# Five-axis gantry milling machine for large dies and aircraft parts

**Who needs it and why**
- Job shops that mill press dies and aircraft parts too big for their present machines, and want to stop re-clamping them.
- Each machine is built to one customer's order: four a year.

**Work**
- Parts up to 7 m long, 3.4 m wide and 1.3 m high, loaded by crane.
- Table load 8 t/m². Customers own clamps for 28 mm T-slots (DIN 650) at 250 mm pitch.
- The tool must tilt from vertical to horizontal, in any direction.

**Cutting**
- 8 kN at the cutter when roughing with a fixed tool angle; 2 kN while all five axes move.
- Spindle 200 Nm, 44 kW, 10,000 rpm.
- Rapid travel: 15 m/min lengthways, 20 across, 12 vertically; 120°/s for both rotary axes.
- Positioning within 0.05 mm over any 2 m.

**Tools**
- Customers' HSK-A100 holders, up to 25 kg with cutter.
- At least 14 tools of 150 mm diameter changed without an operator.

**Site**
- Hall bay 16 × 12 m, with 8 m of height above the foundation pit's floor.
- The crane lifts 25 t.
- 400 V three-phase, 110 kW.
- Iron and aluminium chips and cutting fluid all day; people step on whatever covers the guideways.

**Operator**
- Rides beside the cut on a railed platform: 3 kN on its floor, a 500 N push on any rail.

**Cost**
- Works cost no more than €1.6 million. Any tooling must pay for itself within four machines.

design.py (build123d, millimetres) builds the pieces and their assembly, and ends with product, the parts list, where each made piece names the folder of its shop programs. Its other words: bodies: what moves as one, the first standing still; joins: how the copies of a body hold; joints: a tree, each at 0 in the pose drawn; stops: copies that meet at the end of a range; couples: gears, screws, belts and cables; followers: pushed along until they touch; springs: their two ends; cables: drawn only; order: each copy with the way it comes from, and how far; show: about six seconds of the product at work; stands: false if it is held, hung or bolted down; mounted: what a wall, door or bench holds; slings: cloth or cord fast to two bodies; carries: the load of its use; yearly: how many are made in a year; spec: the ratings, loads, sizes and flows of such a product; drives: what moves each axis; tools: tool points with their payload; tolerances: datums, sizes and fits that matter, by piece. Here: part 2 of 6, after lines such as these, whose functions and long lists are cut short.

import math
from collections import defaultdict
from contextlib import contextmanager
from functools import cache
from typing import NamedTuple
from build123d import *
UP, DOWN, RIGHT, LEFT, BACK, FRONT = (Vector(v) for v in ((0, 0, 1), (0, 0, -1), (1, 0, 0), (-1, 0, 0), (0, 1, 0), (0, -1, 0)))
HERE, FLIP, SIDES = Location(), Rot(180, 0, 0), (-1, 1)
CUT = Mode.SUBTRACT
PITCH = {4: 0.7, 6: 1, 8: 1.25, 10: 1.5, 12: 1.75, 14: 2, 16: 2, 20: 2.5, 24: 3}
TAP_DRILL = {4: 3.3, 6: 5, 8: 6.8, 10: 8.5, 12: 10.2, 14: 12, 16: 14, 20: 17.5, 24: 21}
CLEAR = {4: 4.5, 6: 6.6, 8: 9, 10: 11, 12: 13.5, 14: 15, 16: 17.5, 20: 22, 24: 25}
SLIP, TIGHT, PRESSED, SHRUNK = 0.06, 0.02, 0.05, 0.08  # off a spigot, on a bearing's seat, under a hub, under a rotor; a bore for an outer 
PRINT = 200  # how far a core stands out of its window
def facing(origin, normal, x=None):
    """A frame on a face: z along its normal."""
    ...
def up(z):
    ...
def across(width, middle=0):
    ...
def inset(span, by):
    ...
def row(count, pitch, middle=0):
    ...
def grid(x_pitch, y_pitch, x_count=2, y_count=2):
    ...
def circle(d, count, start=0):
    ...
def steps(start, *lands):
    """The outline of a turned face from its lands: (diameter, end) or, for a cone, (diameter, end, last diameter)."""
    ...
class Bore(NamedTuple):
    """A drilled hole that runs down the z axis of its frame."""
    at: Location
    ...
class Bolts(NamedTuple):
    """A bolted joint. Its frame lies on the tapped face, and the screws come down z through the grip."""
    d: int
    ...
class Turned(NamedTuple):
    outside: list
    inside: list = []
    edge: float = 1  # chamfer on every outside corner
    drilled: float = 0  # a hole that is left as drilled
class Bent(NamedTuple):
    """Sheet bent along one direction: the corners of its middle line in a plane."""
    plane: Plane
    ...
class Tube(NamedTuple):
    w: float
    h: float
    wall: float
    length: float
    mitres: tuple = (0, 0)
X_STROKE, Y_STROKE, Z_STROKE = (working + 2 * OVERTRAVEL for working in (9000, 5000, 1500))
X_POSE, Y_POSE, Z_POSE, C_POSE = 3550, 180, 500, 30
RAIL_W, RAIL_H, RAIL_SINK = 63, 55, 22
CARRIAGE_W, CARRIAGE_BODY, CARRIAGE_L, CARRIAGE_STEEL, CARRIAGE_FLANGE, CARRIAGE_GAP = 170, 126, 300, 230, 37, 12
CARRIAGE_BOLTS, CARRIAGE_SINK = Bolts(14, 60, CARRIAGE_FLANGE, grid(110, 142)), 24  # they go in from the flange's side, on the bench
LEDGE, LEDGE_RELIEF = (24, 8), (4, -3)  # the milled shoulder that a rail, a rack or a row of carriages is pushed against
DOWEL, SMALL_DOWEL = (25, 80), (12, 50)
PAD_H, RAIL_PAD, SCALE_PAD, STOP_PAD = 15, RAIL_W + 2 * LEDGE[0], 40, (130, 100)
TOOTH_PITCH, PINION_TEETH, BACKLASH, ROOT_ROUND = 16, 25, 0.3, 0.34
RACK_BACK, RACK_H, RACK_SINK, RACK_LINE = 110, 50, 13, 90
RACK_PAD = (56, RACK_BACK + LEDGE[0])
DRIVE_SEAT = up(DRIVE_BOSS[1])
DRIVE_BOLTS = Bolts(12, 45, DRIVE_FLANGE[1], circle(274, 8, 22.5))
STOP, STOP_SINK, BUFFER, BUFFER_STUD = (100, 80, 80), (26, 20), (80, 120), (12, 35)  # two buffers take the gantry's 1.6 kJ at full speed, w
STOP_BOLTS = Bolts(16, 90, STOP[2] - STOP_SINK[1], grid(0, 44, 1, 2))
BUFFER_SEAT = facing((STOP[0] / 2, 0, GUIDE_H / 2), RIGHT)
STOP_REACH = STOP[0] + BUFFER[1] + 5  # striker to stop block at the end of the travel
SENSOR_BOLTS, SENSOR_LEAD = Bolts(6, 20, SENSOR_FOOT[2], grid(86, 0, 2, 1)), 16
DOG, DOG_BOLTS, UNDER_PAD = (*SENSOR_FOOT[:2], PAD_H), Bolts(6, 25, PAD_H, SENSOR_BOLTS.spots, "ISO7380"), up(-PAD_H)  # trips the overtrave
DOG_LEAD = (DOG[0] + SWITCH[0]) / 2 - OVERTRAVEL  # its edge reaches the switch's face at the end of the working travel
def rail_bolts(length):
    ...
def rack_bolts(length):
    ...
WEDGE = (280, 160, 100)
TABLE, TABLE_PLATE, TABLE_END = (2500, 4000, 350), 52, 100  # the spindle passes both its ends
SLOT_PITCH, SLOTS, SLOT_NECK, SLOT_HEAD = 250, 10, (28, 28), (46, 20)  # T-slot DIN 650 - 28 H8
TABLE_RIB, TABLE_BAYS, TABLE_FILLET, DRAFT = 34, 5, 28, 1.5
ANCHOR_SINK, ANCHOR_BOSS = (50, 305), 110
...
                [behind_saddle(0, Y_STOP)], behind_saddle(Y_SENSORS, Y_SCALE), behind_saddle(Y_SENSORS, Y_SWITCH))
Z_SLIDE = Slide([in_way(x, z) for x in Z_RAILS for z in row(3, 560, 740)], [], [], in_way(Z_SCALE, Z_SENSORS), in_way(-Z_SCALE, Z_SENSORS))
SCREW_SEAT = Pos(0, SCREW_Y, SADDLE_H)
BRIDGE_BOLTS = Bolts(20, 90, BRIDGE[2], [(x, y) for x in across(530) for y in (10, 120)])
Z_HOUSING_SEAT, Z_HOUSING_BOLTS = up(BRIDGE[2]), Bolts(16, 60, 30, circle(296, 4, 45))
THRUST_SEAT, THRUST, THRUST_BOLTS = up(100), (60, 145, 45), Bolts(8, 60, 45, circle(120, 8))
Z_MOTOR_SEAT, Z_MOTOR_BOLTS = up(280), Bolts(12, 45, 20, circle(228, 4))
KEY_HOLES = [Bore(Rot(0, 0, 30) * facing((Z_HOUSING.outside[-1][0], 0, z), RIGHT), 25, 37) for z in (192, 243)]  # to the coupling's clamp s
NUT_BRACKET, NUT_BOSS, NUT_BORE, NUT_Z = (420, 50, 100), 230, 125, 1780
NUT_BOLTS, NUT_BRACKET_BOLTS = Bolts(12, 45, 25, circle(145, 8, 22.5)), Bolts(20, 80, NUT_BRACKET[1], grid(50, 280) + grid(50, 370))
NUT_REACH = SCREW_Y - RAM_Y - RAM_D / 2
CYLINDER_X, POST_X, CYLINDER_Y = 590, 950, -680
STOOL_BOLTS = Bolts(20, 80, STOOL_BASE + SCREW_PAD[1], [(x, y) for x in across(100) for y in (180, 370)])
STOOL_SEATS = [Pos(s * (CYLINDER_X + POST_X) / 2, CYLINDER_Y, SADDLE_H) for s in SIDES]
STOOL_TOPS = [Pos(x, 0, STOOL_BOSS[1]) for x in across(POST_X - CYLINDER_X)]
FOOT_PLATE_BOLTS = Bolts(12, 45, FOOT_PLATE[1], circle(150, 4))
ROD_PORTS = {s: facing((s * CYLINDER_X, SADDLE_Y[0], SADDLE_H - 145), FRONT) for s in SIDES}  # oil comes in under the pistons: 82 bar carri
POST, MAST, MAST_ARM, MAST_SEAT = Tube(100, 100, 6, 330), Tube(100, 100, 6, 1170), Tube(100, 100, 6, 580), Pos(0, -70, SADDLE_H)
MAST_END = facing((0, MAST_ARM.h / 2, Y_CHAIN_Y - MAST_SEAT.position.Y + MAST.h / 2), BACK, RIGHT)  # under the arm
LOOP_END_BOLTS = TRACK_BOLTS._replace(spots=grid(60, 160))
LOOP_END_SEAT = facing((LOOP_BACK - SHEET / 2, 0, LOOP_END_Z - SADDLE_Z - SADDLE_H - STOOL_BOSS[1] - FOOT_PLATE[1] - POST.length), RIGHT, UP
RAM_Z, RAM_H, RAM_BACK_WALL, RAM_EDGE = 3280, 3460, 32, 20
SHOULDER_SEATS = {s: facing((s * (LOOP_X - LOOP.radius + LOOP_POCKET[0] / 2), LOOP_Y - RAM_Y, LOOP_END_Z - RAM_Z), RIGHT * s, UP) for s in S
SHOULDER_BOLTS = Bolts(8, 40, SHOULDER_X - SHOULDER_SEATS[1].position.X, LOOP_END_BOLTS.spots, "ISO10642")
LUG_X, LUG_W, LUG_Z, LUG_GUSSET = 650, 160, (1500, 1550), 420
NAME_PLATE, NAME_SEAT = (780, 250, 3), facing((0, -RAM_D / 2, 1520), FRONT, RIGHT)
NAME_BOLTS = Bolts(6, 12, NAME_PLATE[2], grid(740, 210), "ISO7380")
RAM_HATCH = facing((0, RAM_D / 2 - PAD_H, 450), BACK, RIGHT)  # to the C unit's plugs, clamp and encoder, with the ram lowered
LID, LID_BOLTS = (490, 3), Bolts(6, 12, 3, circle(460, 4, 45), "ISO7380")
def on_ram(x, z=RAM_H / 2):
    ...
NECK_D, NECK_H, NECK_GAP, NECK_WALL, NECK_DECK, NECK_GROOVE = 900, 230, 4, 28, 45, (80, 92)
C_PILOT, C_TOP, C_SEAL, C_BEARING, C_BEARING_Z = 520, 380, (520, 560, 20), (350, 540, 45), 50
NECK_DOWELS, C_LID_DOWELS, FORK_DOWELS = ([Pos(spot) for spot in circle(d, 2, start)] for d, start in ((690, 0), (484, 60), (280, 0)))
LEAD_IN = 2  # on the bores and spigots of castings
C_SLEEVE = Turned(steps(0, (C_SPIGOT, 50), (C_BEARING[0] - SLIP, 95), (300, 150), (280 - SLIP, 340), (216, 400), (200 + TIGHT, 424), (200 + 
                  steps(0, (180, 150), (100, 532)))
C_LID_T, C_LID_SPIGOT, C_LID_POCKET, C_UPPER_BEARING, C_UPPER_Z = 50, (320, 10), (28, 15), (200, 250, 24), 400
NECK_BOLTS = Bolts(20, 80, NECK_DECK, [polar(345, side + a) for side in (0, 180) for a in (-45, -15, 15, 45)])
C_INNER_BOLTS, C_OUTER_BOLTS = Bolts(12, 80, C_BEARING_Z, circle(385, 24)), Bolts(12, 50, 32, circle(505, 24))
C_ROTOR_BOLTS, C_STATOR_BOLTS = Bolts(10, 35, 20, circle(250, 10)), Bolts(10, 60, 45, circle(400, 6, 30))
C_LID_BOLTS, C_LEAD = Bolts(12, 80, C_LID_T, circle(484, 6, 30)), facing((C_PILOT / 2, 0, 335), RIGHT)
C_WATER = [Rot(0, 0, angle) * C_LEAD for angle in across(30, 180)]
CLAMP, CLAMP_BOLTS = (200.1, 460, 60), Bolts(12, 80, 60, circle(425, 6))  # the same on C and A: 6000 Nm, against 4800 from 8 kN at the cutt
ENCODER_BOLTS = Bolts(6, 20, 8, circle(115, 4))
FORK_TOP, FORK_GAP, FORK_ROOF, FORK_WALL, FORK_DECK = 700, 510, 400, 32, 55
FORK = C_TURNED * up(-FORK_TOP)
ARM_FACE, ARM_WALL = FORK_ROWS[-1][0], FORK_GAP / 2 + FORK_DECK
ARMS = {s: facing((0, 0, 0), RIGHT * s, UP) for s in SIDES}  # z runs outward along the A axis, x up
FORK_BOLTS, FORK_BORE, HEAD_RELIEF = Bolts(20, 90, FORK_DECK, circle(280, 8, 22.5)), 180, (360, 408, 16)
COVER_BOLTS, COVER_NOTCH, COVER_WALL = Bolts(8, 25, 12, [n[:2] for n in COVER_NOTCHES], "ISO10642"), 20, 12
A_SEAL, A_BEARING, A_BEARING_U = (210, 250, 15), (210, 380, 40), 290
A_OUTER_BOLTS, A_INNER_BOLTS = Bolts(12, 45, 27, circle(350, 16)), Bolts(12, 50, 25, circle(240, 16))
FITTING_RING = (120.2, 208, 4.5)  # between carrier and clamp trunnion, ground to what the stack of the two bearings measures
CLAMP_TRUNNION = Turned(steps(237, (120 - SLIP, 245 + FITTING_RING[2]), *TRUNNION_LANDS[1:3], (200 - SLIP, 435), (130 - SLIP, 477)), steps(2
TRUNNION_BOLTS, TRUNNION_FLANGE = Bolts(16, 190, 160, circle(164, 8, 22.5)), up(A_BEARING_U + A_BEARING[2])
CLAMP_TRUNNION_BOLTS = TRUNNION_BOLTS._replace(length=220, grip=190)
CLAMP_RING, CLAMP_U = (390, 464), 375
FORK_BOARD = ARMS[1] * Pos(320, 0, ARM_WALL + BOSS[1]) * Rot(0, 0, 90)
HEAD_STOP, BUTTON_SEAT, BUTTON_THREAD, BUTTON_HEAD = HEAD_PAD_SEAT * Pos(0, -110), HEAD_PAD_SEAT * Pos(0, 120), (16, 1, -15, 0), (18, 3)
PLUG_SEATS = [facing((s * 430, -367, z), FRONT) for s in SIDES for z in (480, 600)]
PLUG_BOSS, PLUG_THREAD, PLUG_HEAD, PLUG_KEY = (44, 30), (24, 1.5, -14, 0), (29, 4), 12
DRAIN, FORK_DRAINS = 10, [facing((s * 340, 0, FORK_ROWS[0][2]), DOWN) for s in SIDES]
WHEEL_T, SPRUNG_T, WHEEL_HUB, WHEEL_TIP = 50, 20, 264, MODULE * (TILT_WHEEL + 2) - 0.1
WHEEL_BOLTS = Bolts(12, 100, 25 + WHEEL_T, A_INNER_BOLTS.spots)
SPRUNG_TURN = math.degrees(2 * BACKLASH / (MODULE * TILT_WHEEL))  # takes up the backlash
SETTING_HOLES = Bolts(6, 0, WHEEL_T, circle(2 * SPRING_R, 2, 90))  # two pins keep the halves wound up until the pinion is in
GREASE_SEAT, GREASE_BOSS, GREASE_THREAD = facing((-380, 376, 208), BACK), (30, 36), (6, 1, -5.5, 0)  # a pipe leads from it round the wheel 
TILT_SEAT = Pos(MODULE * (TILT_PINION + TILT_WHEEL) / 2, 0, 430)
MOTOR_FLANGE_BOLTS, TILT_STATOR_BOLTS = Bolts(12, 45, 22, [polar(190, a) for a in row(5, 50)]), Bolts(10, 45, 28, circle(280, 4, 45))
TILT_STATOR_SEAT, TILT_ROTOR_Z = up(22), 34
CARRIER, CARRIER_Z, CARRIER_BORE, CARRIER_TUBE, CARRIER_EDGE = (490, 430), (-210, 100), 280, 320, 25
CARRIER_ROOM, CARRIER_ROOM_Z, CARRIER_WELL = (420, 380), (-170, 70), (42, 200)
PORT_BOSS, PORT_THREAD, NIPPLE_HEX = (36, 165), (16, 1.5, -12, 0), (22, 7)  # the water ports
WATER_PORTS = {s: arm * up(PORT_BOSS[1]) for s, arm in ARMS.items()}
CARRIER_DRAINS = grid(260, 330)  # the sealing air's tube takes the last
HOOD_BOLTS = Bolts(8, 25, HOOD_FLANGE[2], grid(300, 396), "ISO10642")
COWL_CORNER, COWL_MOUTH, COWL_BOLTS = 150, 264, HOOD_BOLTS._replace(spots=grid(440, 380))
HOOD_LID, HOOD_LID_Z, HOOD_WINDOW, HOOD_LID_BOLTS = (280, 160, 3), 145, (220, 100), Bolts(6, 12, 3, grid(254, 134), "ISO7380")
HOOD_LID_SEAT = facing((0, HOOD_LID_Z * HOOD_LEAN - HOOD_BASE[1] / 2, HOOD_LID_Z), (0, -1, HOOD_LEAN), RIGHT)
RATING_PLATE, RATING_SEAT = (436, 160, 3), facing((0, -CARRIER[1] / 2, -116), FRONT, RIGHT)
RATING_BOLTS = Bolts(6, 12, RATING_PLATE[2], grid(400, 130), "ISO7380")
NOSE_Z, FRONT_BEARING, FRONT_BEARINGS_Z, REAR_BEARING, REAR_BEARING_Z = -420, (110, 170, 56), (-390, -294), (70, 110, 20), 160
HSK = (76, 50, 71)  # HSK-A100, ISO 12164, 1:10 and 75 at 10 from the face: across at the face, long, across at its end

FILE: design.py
HSK_SLOT, HSK_SLOT_FLOORS = 20, {1: 35, -1: 40}  # the shank's deep and shallow slot
DRIVE_KEY, DRIVE_KEY_TOPS = HSK_SLOT - 0.1, {s: NOSE_Z + floor + 1 for s, floor in HSK_SLOT_FLOORS.items()}  # the keys are solid with the shaft
SOCKET_RELIEF = HSK[0] - (DRIVE_KEY_TOPS[1] - NOSE_Z) / 10
CHIP_ROOM, GRIPPER_GROOVE, CONE_GUIDE, SPRING_BORE = (73, (-368, -363)), (62, (-355, -345)), 35, 50.6
DISC_SPRINGS, DISC_SPRINGS_Z, DISC_PACKS, DRAW_STROKE = (25.4, 50, 370), -189, 56, 9  # nested pairs, 397.6 free: they pull 14.8 kN, and 19.3 kN with the tool freed
SPINDLE_SHAFT = Turned(steps(NOSE_Z, (128 + SHRUNK, -390), (110 + TIGHT, -240), (105, -212), (100, -150), (90 + SHRUNK, 70), (82, 160), (70 + TIGHT, 195)),
                       steps(NOSE_Z, (HSK[0], DRIVE_KEY_TOPS[1], SOCKET_RELIEF), (54, -345), (CONE_GUIDE, -310), (25, DISC_SPRINGS_Z), (SPRING_BORE, 195)), 0.5, 25)
SPINDLE_THREAD, SPINDLE_RELIEF, SPINDLE_NUT = (105, 2, -235, -212), (102, (-240, -235)), (105, 136, 24)
CAP_Z = -395
SPINDLE_NOSE = Turned(steps(CAP_Z, (260, -330, 300), (300, -260), (380, -230), (220 - SLIP, -190)), steps(CAP_Z, (FRONT_BEARING[1], -238), (156, -190)))
CAP_NIP = FRONT_BEARINGS_Z[0] + TIGHT  # its spigot is ground to clamp the outer rings by so much
NOSE_CAP = Turned(steps(-412, (160, -407), (256, CAP_Z), (FRONT_BEARING[1] - SLIP, CAP_NIP)), steps(-412, (128.6, -393), (152, CAP_NIP)), 0.5)
CAP_SEAT, CAP_BOLTS = up(CAP_Z) * FLIP, Bolts(8, 25, 12, circle(200, 6))
FLINGER = Turned(steps(-419.5, (180, -407.5)), steps(-419.5, (128, -412.5), (161, -407.5)), 0.5)  # its skirt laps the cap's lip, and sealing air blows out through this labyrinth
AIR_GROOVE, AIR_THREAD = (144, (-404, -398)), (6, 1, -5, 0)
AIR_PORT = facing((0, NOSE_CAP.outside[2][0], sum(AIR_GROOVE[1]) / 2), BACK, RIGHT)
ELBOW_HEX, ELBOW_D, ELBOW_H, ELBOW_REACH = (10, 4), 12.8, 13, 21
JACKET = Turned(steps(-230, (380, -210), (CARRIER_BORE - SLIP, 100), (278, 150)), steps(-230, (220, 150)))
WATER_GROOVES, WATER_GROOVE, WATER_RIBS = row(5, 40, -40), (264, 30), 276
O_RINGS, O_RING, O_RING_GROOVE = (-180, 82), (270, 5), (272, 5.9)
SPINDLE_SEAT, SPINDLE_BOLTS = up(CARRIER_Z[0]) * FLIP, Bolts(12, 80, 50, circle(345, 8, 22.5))
SHIELD = Turned(steps(142, (220 - SLIP, 150), (278, 195)), steps(142, (102, REAR_BEARING_Z), (REAR_BEARING[1], 195)))
ROLLER_TRACK, ROLLER_RIBS, ROLLER = 100, 85, (5, 15)  # the rear bearing's rollers slide in its plain outer ring as the shaft grows
SHIELD_SEAT, SHIELD_BOLTS, SPINDLE_LEAD = up(150), Bolts(8, 60, 45, circle(250, 4, 45)), Rot(0, 0, 172) * facing((139, 0, 128), RIGHT)
SPACER_Z, INNER_SPACER, OUTER_SPACER = -334, (110 + SLIP, 126, 40), (154, 170 - SLIP, 40)  # ground together to 0.002, so the sets keep the light preload that they come with
SPINDLE_STATOR, SPINDLE_STATOR_Z, SPINDLE_ROTOR, SPINDLE_ROTOR_Z = (142, 220 + SHRUNK, 325), -190, (90, 140, 220), -150
# The clamping set: the cone spreads six segments behind the shank's shoulder, which triples the springs' pull. The cone runs in a ground bore, the collar in a honed one
# Pushed down, it lets them rock inward on their feet, and in the last 0.5 of its stroke its tip knocks the shank out of the taper
SEGMENTS, SEGMENT_GAP, SEGMENT_FOLD, SEGMENT_FOOT, SEGMENT_PIVOT = 6, 6, 6.4, 4.2, facing((30, 0, -355), BACK)
SEGMENT = [(23.5, -402), (28, -402), (30, -400), (30, -392.1), (26, -389.7), (26, -355), (30, -355), (30, -346.7), (17.6, -346.7), (17.6, -355), (22.5, -362), (22.5, -398)]
COOLANT_BORE, CONE_KEY, DRAWBAR_THREAD = 8, 12, (24, 1.5, -345, -310)
SHANK_FLOOR, KNOCK_OUT, TOOL_DRAW = -12.5, 0.5, 200
CONE_TIP, CONE_SOCKET = NOSE_Z + SHANK_FLOOR + DRAW_STROKE - KNOCK_OUT, (16.1, -390)
CONE_SEAL, CONE_SEAL_Z = (16, 20, 3), -417
CLAMPING_CONE = Turned(steps(CONE_TIP, (34, -406), (47, -402), (47, -398, 45), (45, -393, CONE_GUIDE - SLIP / 2), (CONE_GUIDE - SLIP / 2, -315)),
                       steps(CONE_TIP, CONE_SOCKET, (COOLANT_BORE, -350), (DRAWBAR_THREAD[0], -315)), 0.5)
TUBE_THREAD = (24, 1.5, -25, SHANK_FLOOR - 0.5)  # coolant tube DIN 69895, HSK-A100: it reaches through the cone's seal, so that gripper and taper stay dry
COOLANT_TUBE = Turned(steps(TUBE_THREAD[2], (TUBE_THREAD[0], TUBE_THREAD[3]), (CONE_SEAL[0], 19)), steps(TUBE_THREAD[2], (12, 19)), 0.5)
DRAWBAR = Turned(steps(-345, (24, DISC_SPRINGS_Z + DRAW_STROKE), (DISC_SPRINGS[0] - 0.1, DISC_SPRINGS_Z + DISC_SPRINGS[2]), (SPRING_BORE - SLIP / 2, 201), (16, 307)),
                 steps(-345, (COOLANT_BORE, 307)), 0.5)
TONE_WHEEL = (70 - SHRUNK / 2, 88, 14)
RELEASE = Turned(steps(-15, (REAR_BEARING[1] - SLIP, 0), (200, 15), (150, 105), (60, 140)),  # its spigot clamps the rear bearing's outer ring
                 steps(-15, (102, 5), (60, 20), (44, 35), (80, 65), (30, 96), (16.1, 125), (0, 140)))
RELEASE_PISTON = Turned(steps(7, (44 - SLIP, 45), (80 - SLIP, 65), (30 - SLIP, 95)), steps(7, (18, 95)))  # 30 kN at 70 bar; at rest it stands 1 off the collar
RELEASE_STROKE, UNION_PORT = DRAW_STROKE + 1, facing((RELEASE.outside[-1][0], 0, 120), RIGHT)
RELEASE_SEAT, RELEASE_BOLTS = up(195), Bolts(8, 35, 15, circle(175, 4))
HSK_FLANGE, HSK_GROOVE, HSK_NOTCH = (100, -29), (90, (-22, -14)), 44  # the changer's gripper takes it by the groove, and keys it by a notch
TOOL_HOLDER = Turned(steps(-145, (60 - SLIP / 2, -117), (128, -85), (84, HSK_FLANGE[1]), (HSK_FLANGE[0], HSK_GROOVE[1][0]), (HSK_GROOVE[0], HSK_GROOVE[1][1]), (HSK_FLANGE[0], 0),
                           (HSK[0] + TIGHT, HSK[1], HSK[2] + TIGHT)))
SHANK_ROOM = steps(-145, (COOLANT_BORE, TUBE_THREAD[2]), (TUBE_THREAD[0], SHANK_FLOOR), (40, 0, 63), (63, 27), (63, 30, 53), (53, HSK[1]))  # the hollow shank, with its clamping shoulder
FACE_MILL, FACE_MILL_SEAT, INSERTS = Turned(steps(-63, (200, -53, 216), (216, -25), (216, 0, 140)), steps(-63, (140, -28), (60, 0))), up(-117), 12
FACE_MILL_BOLTS = Bolts(16, 50, 28, circle(101.6, 4))  # arbor 60, ISO 6462 form C

# ---- Tool changer in the store on the left column: from the middle of its back
# A wheel brings a tool into the spindle's plane. The arm takes it by its groove, the shuttle draws it from its pot and out through the door,
# and half a turn of the arm points its shank at the spindle, which comes along Y with A at 90. A used tool goes back the same way
STORE, STORE_PLATE = (790, 2040, 1170), 20
STORE_SEAT = Pos(-705, PILASTER_Y[0], 480)
STORE_HALF, STORE_Z = STORE[0] / 2 - SHEET, (STORE_PLATE, STORE[2] - SHEET)  # inside
STORE_BOLT_SEAT, STORE_BOLTS = facing((280, 0, 710), FRONT, UP), Bolts(16, 50, STORE_PLATE, grid(360, 130, 3, 2))
STORE_LEADS = [STORE_BOLT_SEAT * Pos(x, 0) for x in row(5, 45, 180)]
STORE_SKIN = Bent(Plane.XY.offset(sum(STORE_Z) / 2), [(STORE_HALF, SHEET / 2 - STORE[1]), *((-STORE_HALF - SHEET / 2, y) for y in (SHEET / 2 - STORE[1], 0))], STORE_Z[1] - STORE_Z[0], SHEET)
STORE_VENT, STORE_VENT_SEAT = (24, 150), facing((320, -STORE[1], 115), FRONT, RIGHT)
STORE_DECK, ROOF_LEDGE, ROOF_BOLTS = Pos(0, -STORE[1] / 2), (20, STORE[1] - 60, 20), TRACK_BOLTS._replace(spots=grid(0, 460, 1, 5))
LEDGE_SEATS = [Pos(x, 0) for x in across(2 * STORE_HALF - ROOF_LEDGE[0])]
# The same rotary actuator turns the wheel and the arm, and the same electric cylinder moves the shuttle and the door
ACTUATOR_FLANGE, ACTUATOR_BODY, ACTUATOR_OUTPUT, ACTUATOR_PILOT, ACTUATOR_BORE = (230, 20), (180, 120), (140, 127), (60, 6), 45
ACTUATOR_SHAFT = steps(60, (ACTUATOR_OUTPUT[0], 90), (160, 110), ACTUATOR_OUTPUT, (ACTUATOR_PILOT[0], ACTUATOR_OUTPUT[1] + ACTUATOR_PILOT[1]))
ACTUATOR_BOLTS, OUTPUT_BOLTS, OUTPUT_SEAT = Bolts(10, 35, ACTUATOR_FLANGE[1], circle(208, 8, 22.5)), Bolts(10, 35, STORE_PLATE, circle(110, 8, 22.5)), up(ACTUATOR_OUTPUT[1])
SMALL_PLUG, ACTUATOR_PLUG, PILOT_PLAY = (22, 25), facing((ACTUATOR_BODY[0] / 2 - 2, 0, 40), RIGHT), 0.4
CHANGER_STROKE, PUSHER, PUSHER_AXIS, PUSHER_NUT, PUSHER_ROD = 450, (630, 54), 45, (40, (90, 150)), (25, 650)
PUSHER_BELT, PUSHER_MOTOR, PUSHER_MOTOR_Y = (45, 70), (215, 60), -86
PUSHER_FOOT, PUSHER_BOLTS = (30, 100), Bolts(8, 25, 14, [(x, y) for x in (65, 165) for y in across(80)])
PUSHER_LINE, PUSHER_PLUG = facing((0, 0, PUSHER_AXIS), RIGHT, UP), facing((PUSHER_MOTOR[0], PUSHER_MOTOR_Y, PUSHER_AXIS), RIGHT)
LUG_REACH, ROD_LUG, ROD_BOLT = 48, (40, 12), Bolts(12, 30, 12, [(0, 0)])
POCKETS, POCKET_R, CHANGE_ANGLE, TOOL_WHEEL, WHEEL_WINDOWS, LOADED_POCKETS = 16, 440, 36, (1010, STORE_PLATE), (140, circle(500, 8)), range(2, 16, 4)
POT, POT_NOSE, POT_EARS, POT_FLOOR = (95, 70), 14, (150, 30, 10), 60
POT_COLLET, POT_COLLET_BORE = steps(25, (50, 28.3, 54.2), (54.2, 29.3), (54.2, 30.1, 52.8), (52.8, POT_FLOOR)), 46  # it snaps in behind the shank's shoulder
POT_SEAT, POT_BOLTS = up(POT_NOSE + TOOL_WHEEL[1]), Bolts(8, 25, POT_EARS[2], grid(0, 124, 1, 2))
POTS = [Rot(0, 0, 360 * k / POCKETS) * Pos(*polar(POCKET_R, CHANGE_ANGLE), TOOL_WHEEL[1] + POT_NOSE) * FLIP for k in range(POCKETS)]
CHANGE_Y, CHANGE_Z = RAM_Y - PILASTER_Y[0], 340
WHEEL_Y, WHEEL_Z = (a + b for a, b in zip((CHANGE_Y, CHANGE_Z), polar(POCKET_R, CHANGE_ANGLE)))
WHEEL_STAND, STAND_RIB, STAND_RIBS = (400, 880), [(0, 0), (75, 0), (75, 700), (20, 860), (0, 860)], across(300)
STAND_SEAT = facing((STORE_PLATE - STORE_HALF, WHEEL_Y, WHEEL_Z), RIGHT, UP)
TOOL_WHEEL_SEAT = STAND_SEAT * OUTPUT_SEAT * Rot(0, 0, 90)
SHUTTLE, SHUTTLE_X, SHUTTLE_H, SHUTTLE_TRACK = (750, 250, 28), -10, 40, 180  # on size 25 ball guides
SMALL_RAIL, SMALL_RAIL_L, SMALL_RAIL_SINK = [(11.5, 0), (11.5, 10), (8.3, 12.8), (8.3, 15), (11.5, 17.6), (11.5, 22)], 720, (11, 9)
SMALL_RAIL_BOLTS, SMALL_RAILS = Bolts(6, 25, SMALL_RAIL[-1][1] - SMALL_RAIL_SINK[1], grid(60, 0, 12, 1)), [Pos(-25, y, STORE_PLATE) for y in across(SHUTTLE_TRACK, CHANGE_Y)]
SMALL_CARRIAGE, SMALL_CARRIAGE_BOLTS = (84, 48, 34.5), Bolts(6, 35, SHUTTLE[2], grid(35, 35))
SHUTTLE_SEAT, SMALL_CARRIAGES = Pos(SHUTTLE_X, CHANGE_Y, STORE_PLATE + SHUTTLE_H), [Pos(x, y) for x in (-330, -150) for y in across(SHUTTLE_TRACK)]
SHUTTLE_PUSHER = Pos(-310, CHANGE_Y - SHUTTLE[1] / 2 - LUG_REACH, STORE_PLATE)
ARM_REACH, ARM_CLEAR, ARM_HUB = 450, 20, 160  # it waits 20 degrees off the pot, and swings as far past the spindle
ARM = [(0, -ARM_HUB / 4), (240, 50), (ARM_REACH - 8, 50), (ARM_REACH - 8, 170), (200, 170), (0, ARM_HUB / 2)]
SWING_SEAT = Pos((TOOL_WHEEL_SEAT * POTS[0]).position.X + ARM_REACH - SHUTTLE_X, 0, SHUTTLE[2]) * Rot(0, 0, 180)
CLAW_STAND = CHANGE_Z - (SHUTTLE_SEAT * SWING_SEAT * OUTPUT_SEAT).position.Z - STORE_PLATE  # the gripper, from the face of the tool that it holds
CLAW_SEAT, CLAW_FOOT_SEAT = facing((ARM_REACH, 0, STORE_PLATE + CLAW_STAND), RIGHT, BACK), facing((110, -CLAW_STAND, -63), BACK, RIGHT)
CLAW, CLAW_Z, CLAW_FOOT = [(-20, -64), (60, -64), (60, -CLAW_STAND), (160, -CLAW_STAND), (160, 64), (60, 64), (36, 36), (-20, 36)], (-34, -8), (100, 58, 12)
CLAW_BOLTS, CLAW_PLUG = Bolts(8, 25, CLAW_FOOT[2], grid(70, 30)), facing((160, 0, sum(CLAW_Z) / 2), RIGHT)
FINGER, FINGER_Z, FINGER_PIN, FINGER_OPEN = [(-24, 38), (92, 38), (92, 62), (-10, 62), (-24, 52)], inset(HSK_GROOVE[1], 0.7), (12, Pos(80, 50)), 5
DOORWAY, DOORWAY_Y, STORE_DOOR, DOOR_GAP = (1800, 455), -1060, (1860, 478, SHEET), 5  # the door rises behind the wall
DOOR_SEAT = facing((STORE_HALF - DOOR_GAP, DOORWAY_Y, STORE_PLATE + 2 + STORE_DOOR[1] / 2), LEFT, BACK)
GUIDE_BAR, DOOR_SLOT = (30, 960, 10), inset((DOOR_GAP, DOOR_GAP + SHEET), -0.4)
DOOR_GUIDE = [(-20, 0), (5, 0), (10, 5), (10, GUIDE_BAR[2]), (40, GUIDE_BAR[2]), (40, 18), (-20, 18), (-20, DOOR_SLOT[1]), (2, DOOR_SLOT[1]), (2, DOOR_SLOT[0]), (-20, DOOR_SLOT[0])]
GUIDE_SEAT, GUIDE_BOLTS = Pos(25, 0, GUIDE_BAR[2]), Bolts(8, 16, 8, grid(0, 290, 1, 4), "ISO7380")
DOOR_GUIDES = [facing((STORE_HALF, DOORWAY_Y + s * STORE_DOOR[0] / 2, STORE_PLATE + 2 + GUIDE_BAR[1] / 2), LEFT, BACK * s) for s in SIDES]
PUSHER_PAD, PUSHER_PAD_X = (140, 120, DOOR_GAP + SHEET + LUG_REACH - PUSHER_AXIS), 115
DOOR_PUSHER = facing((STORE_HALF - PUSHER_PAD[2], DOORWAY_Y, STORE_Z[1] - 14), LEFT, DOWN)
HANDOVER = (COLUMNS[-1] * STORE_SEAT * SHUTTLE_SEAT * SWING_SEAT * OUTPUT_SEAT * Pos(-CHANGER_STROKE - ARM_REACH, 0, STORE_PLATE + CLAW_STAND)).position
CHANGE_POSE = {"Y": round(HANDOVER.X - NOSE_Z - Y_POSE), "Z": round(HANDOVER.Z - FORK.position.Z), "C": 90 - C_POSE, "A": 90}

# ---- Platform on the right foot: from the foot's side, at the top of the floor
PLATFORM, PLATFORM_SEAT = (1400, 1800, 8), Pos(FOOT_W / 2 + 20, 1200, 390)
HOOP_TUBE, HOOP_H, HOOP_BEND = (100, 5), 1720, 150  # one at the front and one at the rear; sizes of the middle line
HOOP_W = PLATFORM[0] - HOOP_TUBE[0]
HOOPS = [facing((PLATFORM[0] / 2, y, 0), FRONT, RIGHT) for y in across(PLATFORM[1] - HOOP_TUBE[0])]
APRON, KNEE_RAIL, KNEE_Z = (HOOP_W - HOOP_TUBE[0], 400, 6), (HOOP_W - HOOP_TUBE[0], 160, 10), 755
BRACE, BRACE_ANGLE, BRACE_Z = (55, 10), 30, 1315
GATE_POST, GATE_L, GATE_Z, GATE_TUBE = Tube(100, 60, 3, 1160), 1140, (535, 1115), 30  # the outer side is the way in, one step above the shop's floor
GATE_SEAT = Pos(1286, -300) * Rot(0, 0, -90)  # the gate opens inward, and its spring shuts it against the rear hoop
GATE_PIN, GATE_LUG, GATE_STRAP, GATE_OPEN = 16, 20, (32, 40), 96.3
GATE_POST_AT = Pos(1315, GATE_SEAT.position.Y - GATE_STRAP[1] - GATE_POST.h / 2)
SIDE_PANEL = (PLATFORM[1] / 2 - HOOP_TUBE[0] + GATE_POST_AT.position.Y - GATE_POST.h / 2, GATE_Z[1], SHEET)
CORBEL, CORBEL_PAD = (1100, 350, 20), (360, 220, 20)
CORBEL_BOLTS = Bolts(20, 50, CORBEL_PAD[2], grid(230, 140))
CORBEL_SEATS = [facing((-CORBEL_PAD[2], y, -PLATFORM[2] - CORBEL_PAD[0] / 2), RIGHT, UP) for y in across(1300)]


# ---- Drilled and tapped holes of each piece
def slide_holes(slide):
    sensors = (slide.reader, slide.switch)
    return (CARRIAGE_BOLTS.tapped(*(f * FLIP for f in slide.carriages)) + SENSOR_BOLTS.tapped(*(f * FLIP for f in sensors)) + [Bore(f * FLIP, SENSOR_LEAD, DECK) for f in sensors]
            + [b for f in slide.drives for b in DRIVE_BOLTS.tapped(f * DRIVE_SEAT)] + [b for f in slide.strikers for b in STOP_BOLTS.tapped(f * FLIP)])


def dowel_holes(spots, wall, *frames, size=DOWEL):
    return [Bore(f * spot, size[0], wall, reamed=True) for f in frames for spot in spots]


def port(at, size, depth):
    """A tapped hole for a fitting with this thread."""
    return Bore(at, size[0], depth, True, 0 if size[1] == PITCH[size[0]] else size[1])


def station_holes(wall, *frames):
    return STATION_BOLTS.tapped(*frames) + [port(f * STATION_LEAD, LEAD_GLAND_THREAD, wall + 4) for f in frames]


def foot_holes(side):
    return (slide_holes(X_SLIDE) + COLUMN_BOLTS.tapped(up(FOOT_H), through=DECK) + dowel_holes(COLUMN_DOWELS, DECK, up(FOOT_H))
            + FLANGE_BOLTS.tapped(*(f * FLANGE_SEAT for f in COVER_SETS.values())) + station_holes(WALL, *FOOT_STOPS[side]) + SERVICE_BOLTS.tapped(FOOT_DOORS[side]))


def column_holes(side):
    capital = capital_seat(side)
    return (COLUMN_BOLTS.clear() + dowel_holes(COLUMN_DOWELS, DECK, up(DECK)) + BEAM_BOLTS.clear(capital) + dowel_holes(BEAM_DOWELS, DECK, capital * up(DECK))
            + MANHOLE_BOLTS.tapped(MANHOLE_SEAT) + LAMP_BOLTS.tapped(lamp_seat(side)) + [Bore(lamp_seat(side), SENSOR_LEAD, WALL)])


BED_ENDS = [facing((0, s * BED_L / 2, BED_END_Z), BACK * s, RIGHT) for s in SIDES]
BEAM_SEATS = [Pos(s * (RUNWAY_X + CAPITAL_MID[0]), CAPITAL_MID[1]) * FLIP for s in SIDES]
Y_STOP_SEATS = [on_beam(s * (Y_STROKE / 2 + STOP_REACH), Y_STOP) * Rot(0, 0, 90 + 90 * s) for s in SIDES]
X_STOP_SEATS = {s: Pos(0, s * (X_STROKE / 2 + STOP_REACH - BED_L)) * on_bed(X_STOP) * Rot(0, 0, 90 + 90 * s) for s in SIDES}
X_DOG_SEATS = {s: Pos(0, s * (X_STROKE / 2 + DOG_LEAD - BED_L)) * on_bed(X_SWITCH) * UNDER_PAD for s in SIDES}
Y_DOG_SEATS = [on_beam(x, Y_SWITCH) * UNDER_PAD for x in across(Y_STROKE + 2 * DOG_LEAD, Y_SENSORS)]
Z_DOG_SEATS = [on_ram(-Z_SCALE, SADDLE_Z + Z_SENSORS - RAM_Z - travel) * UNDER_PAD for travel in across(Z_STROKE + 2 * DOG_LEAD, -Z_POSE)]
NUT_SEAT = on_ram(0, NUT_Z + NUT_BRACKET[2] / 2)
LUG_SEATS = {s: Pos(s * CYLINDER_X, CYLINDER_Y - RAM_Y, LUG_Z[0]) * FLIP for s in SIDES}
FORK_SEAT, ROOF_SEAT = up(FORK_TOP) * FLIP, up(FORK_ROOF) * FLIP
C_OUTER_SEAT, C_INNER_SEAT = up(C_BEARING_Z + C_BEARING[2]) * FLIP, up(C_BEARING_Z) * FLIP
C_ROTOR_SEAT, C_STATOR_SEAT = up(340), up(-C_LID_SPIGOT[1]) * FLIP
TRUNNION_SEAT = up(CARRIER[0] / 2)
SPLICE_SEAT = up(-BED_EARS[1])
HOLES = {
    "Table section": TABLE_ANCHORS.clear(),
    "Runway bed": (BED_ANCHORS.clear() + rail_bolts(BED_L).tapped(*map(on_bed, X_RAILS)) + rack_bolts(BED_L).tapped(on_bed(0)) + STOP_BOLTS.tapped(*X_STOP_SEATS.values())
                   + BED_END_BOLTS.tapped(*BED_ENDS) + DOG_BOLTS.tapped(*X_DOG_SEATS.values()) + dowel_holes(BED_DOWELS, BED_WALL, *BED_ENDS)
                   + SPLICE_BOLTS._replace(grip=BED_EARS[1]).clear(*(f * SPLICE_SEAT for f in BED_ENDS))),
    "Chain trough": TROUGH_BOLTS.clear() + CHAIN_END_BOLTS.clear(*TROUGH_ENDS),
    "Tow arm": CHAIN_END_BOLTS.tapped(TOW_END),
    "Mast arm": CHAIN_END_BOLTS.tapped(MAST_END),
    "Cradle axle": AXLE_BOLT.tapped(*AXLE_ENDS),
    "Cradle wheel": HUB_BOLTS.clear(),
    "Cradle cheek": [Bore(Pos(*BRACKET_TIE, SHEET), AXLE[0] + 0.1, SHEET)],
    "Wheel flange": HUB_BOLTS.tapped(up(WHEEL_FLANGE[1]), through=WHEEL_FLANGE[1]),
    "Stop block": [Bore(BUFFER_SEAT, BUFFER_STUD[0], BUFFER_STUD[1] + 3, True)],
    "Left foot": foot_holes(-1) + TOW_BOLTS.tapped(TOW_SEAT),
    "Right foot": foot_holes(1) + CORBEL_BOLTS.tapped(*(PLATFORM_SEAT * f for f in CORBEL_SEATS), through=WALL),
    "Cover flange": FLANGE_BOLTS.clear(FLANGE_SEAT) + BOX_BOLTS.tapped(Pos(0, END_PLATE_T) * BOX_SEATS[0]),
    "Cover bulkhead": SHOE_BOLTS.tapped(*(Pos(0, BULKHEAD_T) * at * SHOE_SEAT for at in SHOES)),
    "Glide shoe": SHOE_BOLTS.clear(SHOE_SEAT),
    "Runway end plate": BED_END_BOLTS.clear(END_PLATE_SEAT) + BOX_BOLTS.tapped(Pos(0, END_PLATE_T - BOX_L) * BOX_SEATS[BOXES - 1]),
    "Left column": column_holes(-1) + STORE_BOLTS.tapped(STORE_SEAT * STORE_BOLT_SEAT, through=WALL) + [Bore(STORE_SEAT * f, SENSOR_LEAD, WALL) for f in STORE_LEADS],
    "Right column": column_holes(1) + BOTTLE_BOLTS.tapped(BOTTLE_SEAT) + [Bore(HOSE_INLET * Pos(x, 0), 25, WALL) for x in across(40)],
    "Beam": (BEAM_BOLTS.tapped(*BEAM_SEATS, through=DECK) + Y_RAIL_BOLTS.tapped(*(on_beam(0, z) for z in Y_RAILS)) + Y_RACK_BOLTS.tapped(on_beam(0, Y_PINIONS))
             + STOP_BOLTS.tapped(*Y_STOP_SEATS) + TRACK_BOLTS.tapped(*LOWER_TRACK_SEATS, *UPPER_TRACK_SEATS) + FASCIA_BOLTS.tapped(*FASCIA_SEATS)
             + END_COVER_BOLTS.tapped(*END_COVER_SEATS) + CABINET_BOLTS.tapped(*CABINETS.values()) + DOG_BOLTS.tapped(*Y_DOG_SEATS) + BEAM_LID_BOLTS.tapped(*BEAM_WINDOWS)
             + dowel_holes(BEAM_DOWELS, DECK, *BEAM_SEATS) + STAY_BOLTS.tapped(*STAY_SEATS) + FIXED_END_BOLTS.tapped(*(FASCIA_SEATS[1] * f for f in Y_FIXED_ENDS))
             + GUARD_BOLTS.tapped(*(at * foot for at in GUARDS.values() for foot in GUARD_FEET))),

    "Saddle": (slide_holes(Y_SLIDE) + slide_holes(Z_SLIDE) + BRIDGE_BOLTS.tapped(SCREW_SEAT, through=SADDLE_DECK) + STOOL_BOLTS.tapped(*STOOL_SEATS, through=SADDLE_DECK)
               + FOOT_PLATE_BOLTS.tapped(MAST_SEAT) + SERVICE_BOLTS.tapped(*CHEEK_HATCHES) + [Bore(f, 25, SADDLE_WALL) for f in ROD_PORTS.values()]),
    "Screw bridge": BRIDGE_BOLTS.clear() + Z_HOUSING_BOLTS.tapped(Z_HOUSING_SEAT),
    "Screw housing": Z_HOUSING_BOLTS.clear(Z_HOUSING_SEAT) + THRUST_BOLTS.tapped(THRUST_SEAT) + Z_MOTOR_BOLTS.tapped(Z_MOTOR_SEAT) + KEY_HOLES,
    "Nut bracket": NUT_BRACKET_BOLTS.clear(facing((0, -NUT_REACH, NUT_BRACKET[2] / 2), BACK, UP)) + NUT_BOLTS.tapped(FLIP),
    "Cylinder stool": STOOL_BOLTS.clear() + FOOT_PLATE_BOLTS.tapped(*STOOL_TOPS),
    "Post foot": FOOT_PLATE_BOLTS.clear(),
    "Cabinet door": [hole._replace(d=DOOR_HOLE) for hole in DOOR_BOLTS.clear()],
    "Loop guide": LOOP_END_BOLTS.clear(LOOP_END_SEAT),
    "Ram": (Z_RAIL_BOLTS.tapped(*map(on_ram, Z_RAILS)) + NUT_BRACKET_BOLTS.tapped(NUT_SEAT, through=RAM_BACK_WALL + PAD_H) + NECK_BOLTS.tapped(FLIP, through=DECK)
            + NAME_BOLTS.tapped(NAME_SEAT) + LID_BOLTS.tapped(up(RAM_H)) + SERVICE_BOLTS.tapped(RAM_HATCH) + DOG_BOLTS.tapped(*Z_DOG_SEATS)
            + [Bore(f, CLEAR[24], LUG_Z[1] - LUG_Z[0]) for f in LUG_SEATS.values()] + dowel_holes(NECK_DOWELS, DECK, FLIP) + SHOULDER_BOLTS.clear(*SHOULDER_SEATS.values())),
    "Neck": (NECK_BOLTS.clear(up(NECK_H) * FLIP) + C_OUTER_BOLTS.tapped(C_OUTER_SEAT) + C_LID_BOLTS.tapped(up(C_TOP)) + [Bore(f, 25, 42) for f in (C_LEAD, *C_WATER)]
             + dowel_holes(NECK_DOWELS, NECK_DECK, up(NECK_H)) + dowel_holes(C_LID_DOWELS, SMALL_DOWEL[1] / 2, up(C_TOP), size=SMALL_DOWEL)),
    "Neck lid": C_LID_BOLTS.clear() + C_STATOR_BOLTS.clear(C_STATOR_SEAT * FLIP) + CLAMP_BOLTS.tapped(up(C_LID_T)) + dowel_holes(C_LID_DOWELS, C_LID_T, up(C_LID_T), size=SMALL_DOWEL),
    "C sleeve": (C_INNER_BOLTS.clear(C_INNER_SEAT) + C_ROTOR_BOLTS.tapped(C_ROTOR_SEAT) + FORK_BOLTS.tapped(FLIP) + ENCODER_BOLTS.tapped(up(C_SLEEVE.outside[-1][1]))
                 + dowel_holes(FORK_DOWELS, DOWEL[1] / 2, FLIP)),
    "Fork": (FORK_BOLTS.clear(FORK_SEAT) + dowel_holes(FORK_DOWELS, FORK_DECK, up(FORK_TOP)) + LID_BOLTS.tapped(ROOF_SEAT) + A_OUTER_BOLTS.tapped(*(a * up(A_BEARING_U) for a in ARMS.values()))
             + COVER_BOLTS.tapped(*(a * up(ARM_FACE) for a in ARMS.values())) + MOTOR_FLANGE_BOLTS.tapped(ARMS[-1] * TILT_SEAT)
             + CLAMP_BOLTS.tapped(ARMS[1] * up(CLAMP_U)) + BOARD_BOLTS.tapped(FORK_BOARD) + station_holes(DECK, HEAD_STOP) + [port(BUTTON_SEAT, BUTTON_THREAD, DECK)]
             + [port(f, PLUG_THREAD, 18) for f in PLUG_SEATS] + [port(GREASE_SEAT, GREASE_THREAD, 8), Bore(GREASE_SEAT, TAP_DRILL[6], DECK)] + [Bore(f, DRAIN, DECK) for f in FORK_DRAINS]),
    "Fork cover": COVER_BOLTS.clear(ARMS[1] * up(ARM_FACE)),
    "Drive trunnion": TRUNNION_BOLTS.clear(TRUNNION_SEAT) + A_INNER_BOLTS.clear(TRUNNION_FLANGE),
    "Fitting ring": TRUNNION_BOLTS._replace(grip=FITTING_RING[2]).clear(),
    "Clamp trunnion": CLAMP_TRUNNION_BOLTS.clear(TRUNNION_SEAT) + A_INNER_BOLTS.clear(TRUNNION_FLANGE) + ENCODER_BOLTS.tapped(up(CLAMP_TRUNNION.outside[-1][1])),
    "Tilt wheel": WHEEL_BOLTS._replace(grip=WHEEL_T).clear() + SETTING_HOLES.clear(),
    "Tilt wheel half": SETTING_HOLES._replace(grip=SPRUNG_T).clear(Rot(0, 0, SPRUNG_TURN)),
    "Tilt motor flange": MOTOR_FLANGE_BOLTS.clear() + TILT_STATOR_BOLTS.clear(TILT_STATOR_SEAT * FLIP),
    "Spindle carrier": (TRUNNION_BOLTS.tapped(*(a * TRUNNION_SEAT for a in ARMS.values()), through=WALL) + SPINDLE_BOLTS.tapped(SPINDLE_SEAT, through=40)
                        + HOOD_BOLTS.tapped(up(CARRIER_Z[1])) + COWL_BOLTS.tapped(SPINDLE_SEAT) + RATING_BOLTS.tapped(RATING_SEAT) + [port(f, PORT_THREAD, 29) for f in WATER_PORTS.values()]
                        + [Bore(SPINDLE_SEAT * Pos(spot), DRAIN, CARRIER_ROOM_Z[0] - CARRIER_Z[0] + 2) for spot in CARRIER_DRAINS]),
    "Spindle hood": HOOD_BOLTS.clear() + HOOD_LID_BOLTS.tapped(HOOD_LID_SEAT),
    "Nose cowl": COWL_BOLTS.clear(),
    "Spindle nose": SPINDLE_BOLTS._replace(grip=30).clear(SPINDLE_SEAT * up(20)) + CAP_BOLTS.tapped(CAP_SEAT),
    "Nose cap": CAP_BOLTS.clear(CAP_SEAT) + [port(AIR_PORT, AIR_THREAD, 8), Bore(AIR_PORT, TAP_DRILL[6], AIR_PORT.position.Y - AIR_GROOVE[0] / 2)],
    "Spindle jacket": SPINDLE_BOLTS._replace(grip=20).clear(SPINDLE_SEAT) + SHIELD_BOLTS.tapped(SHIELD_SEAT) + [Bore(SPINDLE_LEAD, 25, 32)],
    "Spindle shield": SHIELD_BOLTS.clear(SHIELD_SEAT) + RELEASE_BOLTS.tapped(RELEASE_SEAT),
    "Store floor": SMALL_RAIL_BOLTS.tapped(*SMALL_RAILS, through=STORE_PLATE) + PUSHER_BOLTS.tapped(SHUTTLE_PUSHER, through=STORE_PLATE),
    "Store back": STORE_BOLTS.clear(STORE_BOLT_SEAT) + [Bore(f * up(STORE_PLATE), SENSOR_LEAD, STORE_PLATE) for f in STORE_LEADS],
    "Roof ledge": ROOF_BOLTS.tapped(up(ROOF_LEDGE[2]), through=ROOF_LEDGE[2]),
    "Wheel stand": ACTUATOR_BOLTS.tapped(through=STORE_PLATE),
    "Tool wheel": OUTPUT_BOLTS.clear() + POT_BOLTS.tapped(*(f * POT_SEAT for f in POTS), through=TOOL_WHEEL[1]),
    "Shuttle": SMALL_CARRIAGE_BOLTS.clear(*SMALL_CARRIAGES) + ACTUATOR_BOLTS.tapped(SWING_SEAT, through=SHUTTLE[2]) + [Bore(SWING_SEAT, 25, SHUTTLE[2])],
    "Changer arm": OUTPUT_BOLTS.clear() + CLAW_BOLTS.tapped(CLAW_SEAT * CLAW_FOOT_SEAT, through=STORE_PLATE),
    "Cylinder pad": PUSHER_BOLTS.tapped(Pos(-PUSHER_PAD_X, 0, PUSHER_PAD[2]), through=PUSHER_PAD[2]),
    "Guide bar": GUIDE_BOLTS.tapped(up(GUIDE_BAR[2]), through=GUIDE_BAR[2]),
    "Door guide": GUIDE_BOLTS.clear(GUIDE_SEAT),
}


# ---- Features, added to the part that is being built
def block(x, y, z, mode=Mode.ADD):
    with Locations((sum(x) / 2, sum(y) / 2, sum(z) / 2)):
        Box(abs(x[1] - x[0]), abs(y[1] - y[0]), abs(z[1] - z[0]), mode=mode)


def slab(size, at=HERE, corner=0, mode=Mode.ADD):
    """A block that stands on a frame, with round upright corners."""
    with BuildSketch(Plane(at)) as outline:
        RectangleRounded(*size[:2], corner) if corner else Rectangle(*size[:2])
    extrude(outline.sketch, size[2], mode=mode)


def rod(d, length, *frames, mode=Mode.ADD):
    with Locations(*(frames or [HERE])):
        Cylinder(d / 2, length, align=(Align.CENTER, Align.CENTER, Align.MIN), mode=mode)


def polygon(points, plane=Plane.XY):
    with BuildSketch(plane) as outline:
        with BuildLine():
            Polyline(*points, close=True)
        make_face()
    return outline.sketch


def spin(outside, inside=(), at=HERE, mode=Mode.ADD):
    """Revolves (radius, z) outlines about the z axis of a frame."""
    inside = inside or [(0, outside[0][1]), (0, outside[-1][1])]
    revolve(at * polygon([*outside, *inside[::-1]], Plane.XZ), Axis(at), mode=mode)


def section_of(shape):
    """The closed outline of a turned piece, with its square outside corners chamfered."""
    inside = shape.inside or [(0, shape.outside[0][1]), (0, shape.outside[-1][1])]
    corners, points = [Vector(p) for p in shape.outside + inside[::-1]], []
    for before, corner, after in zip(corners[-1:] + corners, corners, corners[1:] + corners):
        came, goes = (corner - before).normalized(), (after - corner).normalized()
        room = min((corner - before).length, (after - corner).length) > 1.5 * shape.edge
        square = room and came.cross(goes).Z > 0.999 and corner.X > shape.drilled / 2
        points += [corner - came * shape.edge, corner + goes * shape.edge] if square else [corner]
    return [(p.X, p.Y) for p in points]


def turn(shape):
    revolve(polygon(section_of(shape), Plane.XZ), Axis.Z)


def ring_shape(size, edge=1):
    return Turned(steps(0, (size[1], size[2])), steps(0, (size[0], size[2])), edge)


def groove(inner, outer, z):
    spin(steps(z[0], (outer, z[1])), steps(z[0], (inner, z[1])), mode=CUT)


def hexagon(flats, height, at=HERE, mode=Mode.ADD):
    with BuildSketch(Plane(at)) as outline:
        RegularPolygon(flats / 2, 6, major_radius=False)
    extrude(outline.sketch, height, mode=mode)


def lead_in(d, at):
    """A chamfer on the mouth of a bore that runs down the z axis of a frame."""
    spin(steps(-LEAD_IN, (d, 0, d + 2 * LEAD_IN)), at=at, mode=CUT)


def fold(sheet):
    with BuildSketch(sheet.plane) as section:
        with BuildLine():
            FilletPolyline(*sheet.line, radius=sheet.radius + sheet.t / 2)
        trace(line_width=sheet.t)
    extrude(section.sketch, sheet.length / 2, both=True)


def drill(holes):
    kinds = defaultdict(list)
    for hole in holes:
        kinds[hole.d, hole.depth + (1 if hole.tapped else 5 if hole.reamed else 2)].append(hole.at * up(1) * FLIP)
        if hole.tapped:
            kinds[hole.core, hole.depth + 2 * hole.pitch].append(hole.at * FLIP)
    if kinds:
        add([at * Solid.make_cylinder(d / 2, depth) for (d, depth), frames in kinds.items() for at in frames], mode=CUT)
    for hole in holes:
        if hole.sunk:
            spin(steps((hole.d - hole.sunk) / 2, (hole.d, 0, hole.sunk)), at=hole.at, mode=CUT)


def counterbore(bolts, d, sink, at=HERE):
    drill(bolts.clear(at))
    rod(d, sink, *(at * Pos(x, y, bolts.grip) for x, y in bolts.spots), mode=CUT)


def gear(module, teeth, z):
    """An involute spur gear of 20 degrees, with a tooth on the x axis."""
    pitch, corner = module * teeth / 2, (ROOT_ROUND + 2.5 / teeth) * module
    base, tip, root = pitch * math.cos(math.radians(20)), pitch + module, pitch - 1.25 * module
    foot, blend = max(base, root + corner), math.degrees(corner / root)

    def involute(r):
        return math.tan(math.acos(min(base / r, 1))) - math.acos(min(base / r, 1))

    def half(r):
        return math.degrees((math.pi * module - BACKLASH) / (4 * pitch) + involute(pitch) - involute(r))

    with BuildSketch(Plane.XY.offset(z)) as wheel:
        for middle in (360 * k / teeth for k in range(teeth)):
            with BuildLine():
                for side in SIDES:
                    Spline(*(polar(r, middle + side * half(r)) for r in (foot + (tip - foot) * (k / 4) ** 1.5 for k in range(5))))
                    if root + corner < base:
                        Line(*(polar(r, middle + side * half(foot)) for r in (root + corner, base)))
                    ThreePointArc(*(polar(root + u * corner, middle + side * (half(foot) + v * blend)) for u, v in ((1, 0), (0.3, 0.3), (0, 1))))
                ThreePointArc(*(polar(tip, middle + side * half(tip)) for side in (-1, 0, 1)))
                ThreePointArc(*(polar(root, middle + 180 / teeth + side * (180 / teeth - half(foot) - blend)) for side in (-1, 0, 1)))
        make_face()
    return wheel.sketch


def frustum(*levels):
    """Flat facets between rectangles: (x span, y span, z)."""
    loft([polygon([(x[0], y[0]), (x[1], y[0]), (x[1], y[1]), (x[0], y[1])], Plane.XY.offset(z)) for x, y, z in levels], ruled=True)


# ---- Pieces that share one way of building
def make_turned(shape, holes=()):
    with BuildPart() as piece:
        turn(shape)
        drill(holes)
    return piece.part


def make_ring(size):
    return make_turned(ring_shape(size))


def make_bent(sheet, holes=()):
    with BuildPart() as piece:
        fold(sheet)
        drill(holes)
    return piece.part


def make_plate(size, holes=(), corner=10):
    with BuildPart() as plate:
        slab(size, corner=corner)
        drill(holes)
    return plate.part


def make_shaped_plate(corners, thickness, holes=(), corner=0):
    with BuildPart() as plate:
        with BuildSketch() as outline:
            Polygon(*corners, align=None)
            if corner:
                fillet(outline.vertices(), corner)
        extrude(amount=thickness)
        drill(holes)
    return plate.part


def make_disc(size, holes=()):
    with BuildPart() as disc:
        rod(*size)
        drill(holes)
    return disc.part


def make_tube(tube, holes=()):
    with BuildPart() as piece:
        with BuildSketch(Plane.XY.offset(-tube.w)):
            RectangleRounded(tube.w, tube.h, 2 * tube.wall)
            RectangleRounded(tube.w - 2 * tube.wall, tube.h - 2 * tube.wall, tube.wall, mode=CUT)
        extrude(amount=tube.length + 2 * tube.w)
        split(bisect_by=Plane(Rot(0, -tube.mitres[0], 0)), keep=Keep.TOP)
        split(bisect_by=Plane(up(tube.length) * Rot(0, -tube.mitres[1], 0)), keep=Keep.BOTTOM)
        drill(holes)
    return piece.part


# ---- Table and runways
# The heavy castings are poured in full moulds, so their walls stand square, but for the table's, which have a slight draft. All are stress-relieved before their seats are cut
@cache
def table_pattern():
    under = TABLE[2] - TABLE_PLATE
    spread = 2 * under * math.tan(math.radians(DRAFT))
    bay = (TABLE[1] - 100 - TABLE_RIB) / TABLE_BAYS
    with BuildPart() as pocket:
        frustum((across(SLOT_PITCH - TABLE_RIB), across(bay - TABLE_RIB), 0), (across(SLOT_PITCH - TABLE_RIB - spread), across(bay - TABLE_RIB - spread), under))
        fillet([e for e in pocket.edges().filter_by(Axis.Y) if e.center().Z > 1], TABLE_FILLET)
    with BuildPart() as table:
        width, length = (SLOTS - 1) * SLOT_PITCH + TABLE_RIB, TABLE[1] - 100
        frustum((across(width), across(length), 0), (across(width + spread), across(length + spread), under))
        slab((*TABLE[:2], TABLE_PLATE), up(under))
        fillet([e for e in table.edges().filter_by(Axis.Y) if abs(e.center().Z - under) < 1 and e.length < TABLE[1] - 10], TABLE_FILLET)
        with GridLocations(SLOT_PITCH, bay, SLOTS - 1, TABLE_BAYS):
            add(pocket.part, mode=CUT)
        for spot in TABLE_ANCHORS.spots:
            spin(steps(0, (ANCHOR_BOSS, under, ANCHOR_BOSS + spread)), at=Pos(spot))
    return table.part


def make_table_section(holes=HOLES["Table section"]):
    with BuildPart() as table:
        add(table_pattern())
        with BuildSketch(Plane.XZ):
            with Locations(*((x, TABLE[2]) for x in row(SLOTS, SLOT_PITCH))):
                Rectangle(SLOT_NECK[0], 2 * SLOT_NECK[1])
                with Locations((0, -SLOT_NECK[1] - SLOT_HEAD[1] / 2)):
                    Rectangle(*SLOT_HEAD)
        extrude(amount=TABLE[1], both=True, mode=CUT)
        rod(*ANCHOR_SINK, *(Pos(x, y, TABLE_ANCHORS.grip) for x, y in TABLE_ANCHORS.spots), mode=CUT)
        drill(holes)
    return table.part


def make_levelling_wedge():
    with BuildPart() as wedge:
        slab((*WEDGE[:2], 35))
        slab((WEDGE[0] - 30, WEDGE[1] - 30, 70))
        slab((*WEDGE[:2], WEDGE[2] - 70), up(70))
        rod(20, 60, up(WEDGE[2]) * FLIP, mode=CUT)
    return wedge.part


@cache
def bed_cores():
    width = (BED_W - 3 * BED_WALL) / 2
    bay = (BED_L - BED_WALL) / BED_BAYS
    with BuildPart() as cores:
        with BuildSketch(Plane.XY.offset(-PRINT)):
            with GridLocations(width + BED_WALL, bay, 2, BED_BAYS):
                RectangleRounded(width, bay - BED_WALL, 15)
        extrude(amount=PRINT + BED_H - PAD_H - BED_WALL)
    return cores.part


def pad(length, span, at):
    """A raised seat under a frame, so wide across it."""
    slab((length, span[1] - span[0], -PAD_H), at * Pos(0, sum(span) / 2))


def ledge(length, edge, at):
    """A shoulder along a frame's x axis, so far to one side of it, with a relief at its foot."""
    slab((length, *LEDGE), at * Pos(0, edge + math.copysign(LEDGE[0] / 2, edge)))
    slab((length, *LEDGE_RELIEF), at * Pos(0, edge - math.copysign(LEDGE_RELIEF[0] / 2, edge)), mode=CUT)


def rail_seat(length, at):
    pad(length, across(RAIL_PAD), at)
    ledge(length, -RAIL_W / 2, at)


def rack_seat(length, at):
    pad(length, RACK_PAD, at)
    ledge(length, RACK_BACK, at)


def carriage_rows(slide):
    """The middle of each row of three carriages, with z out of the casting, and the side of it that its ledge lies on: away from the other row."""
    middles = [at * FLIP for at in slide.carriages[1::3]]
    return [(math.copysign(CARRIAGE_W / 2, -Plane(at).to_local_coords(other.position).Y), at) for at, other in (middles, middles[::-1])]
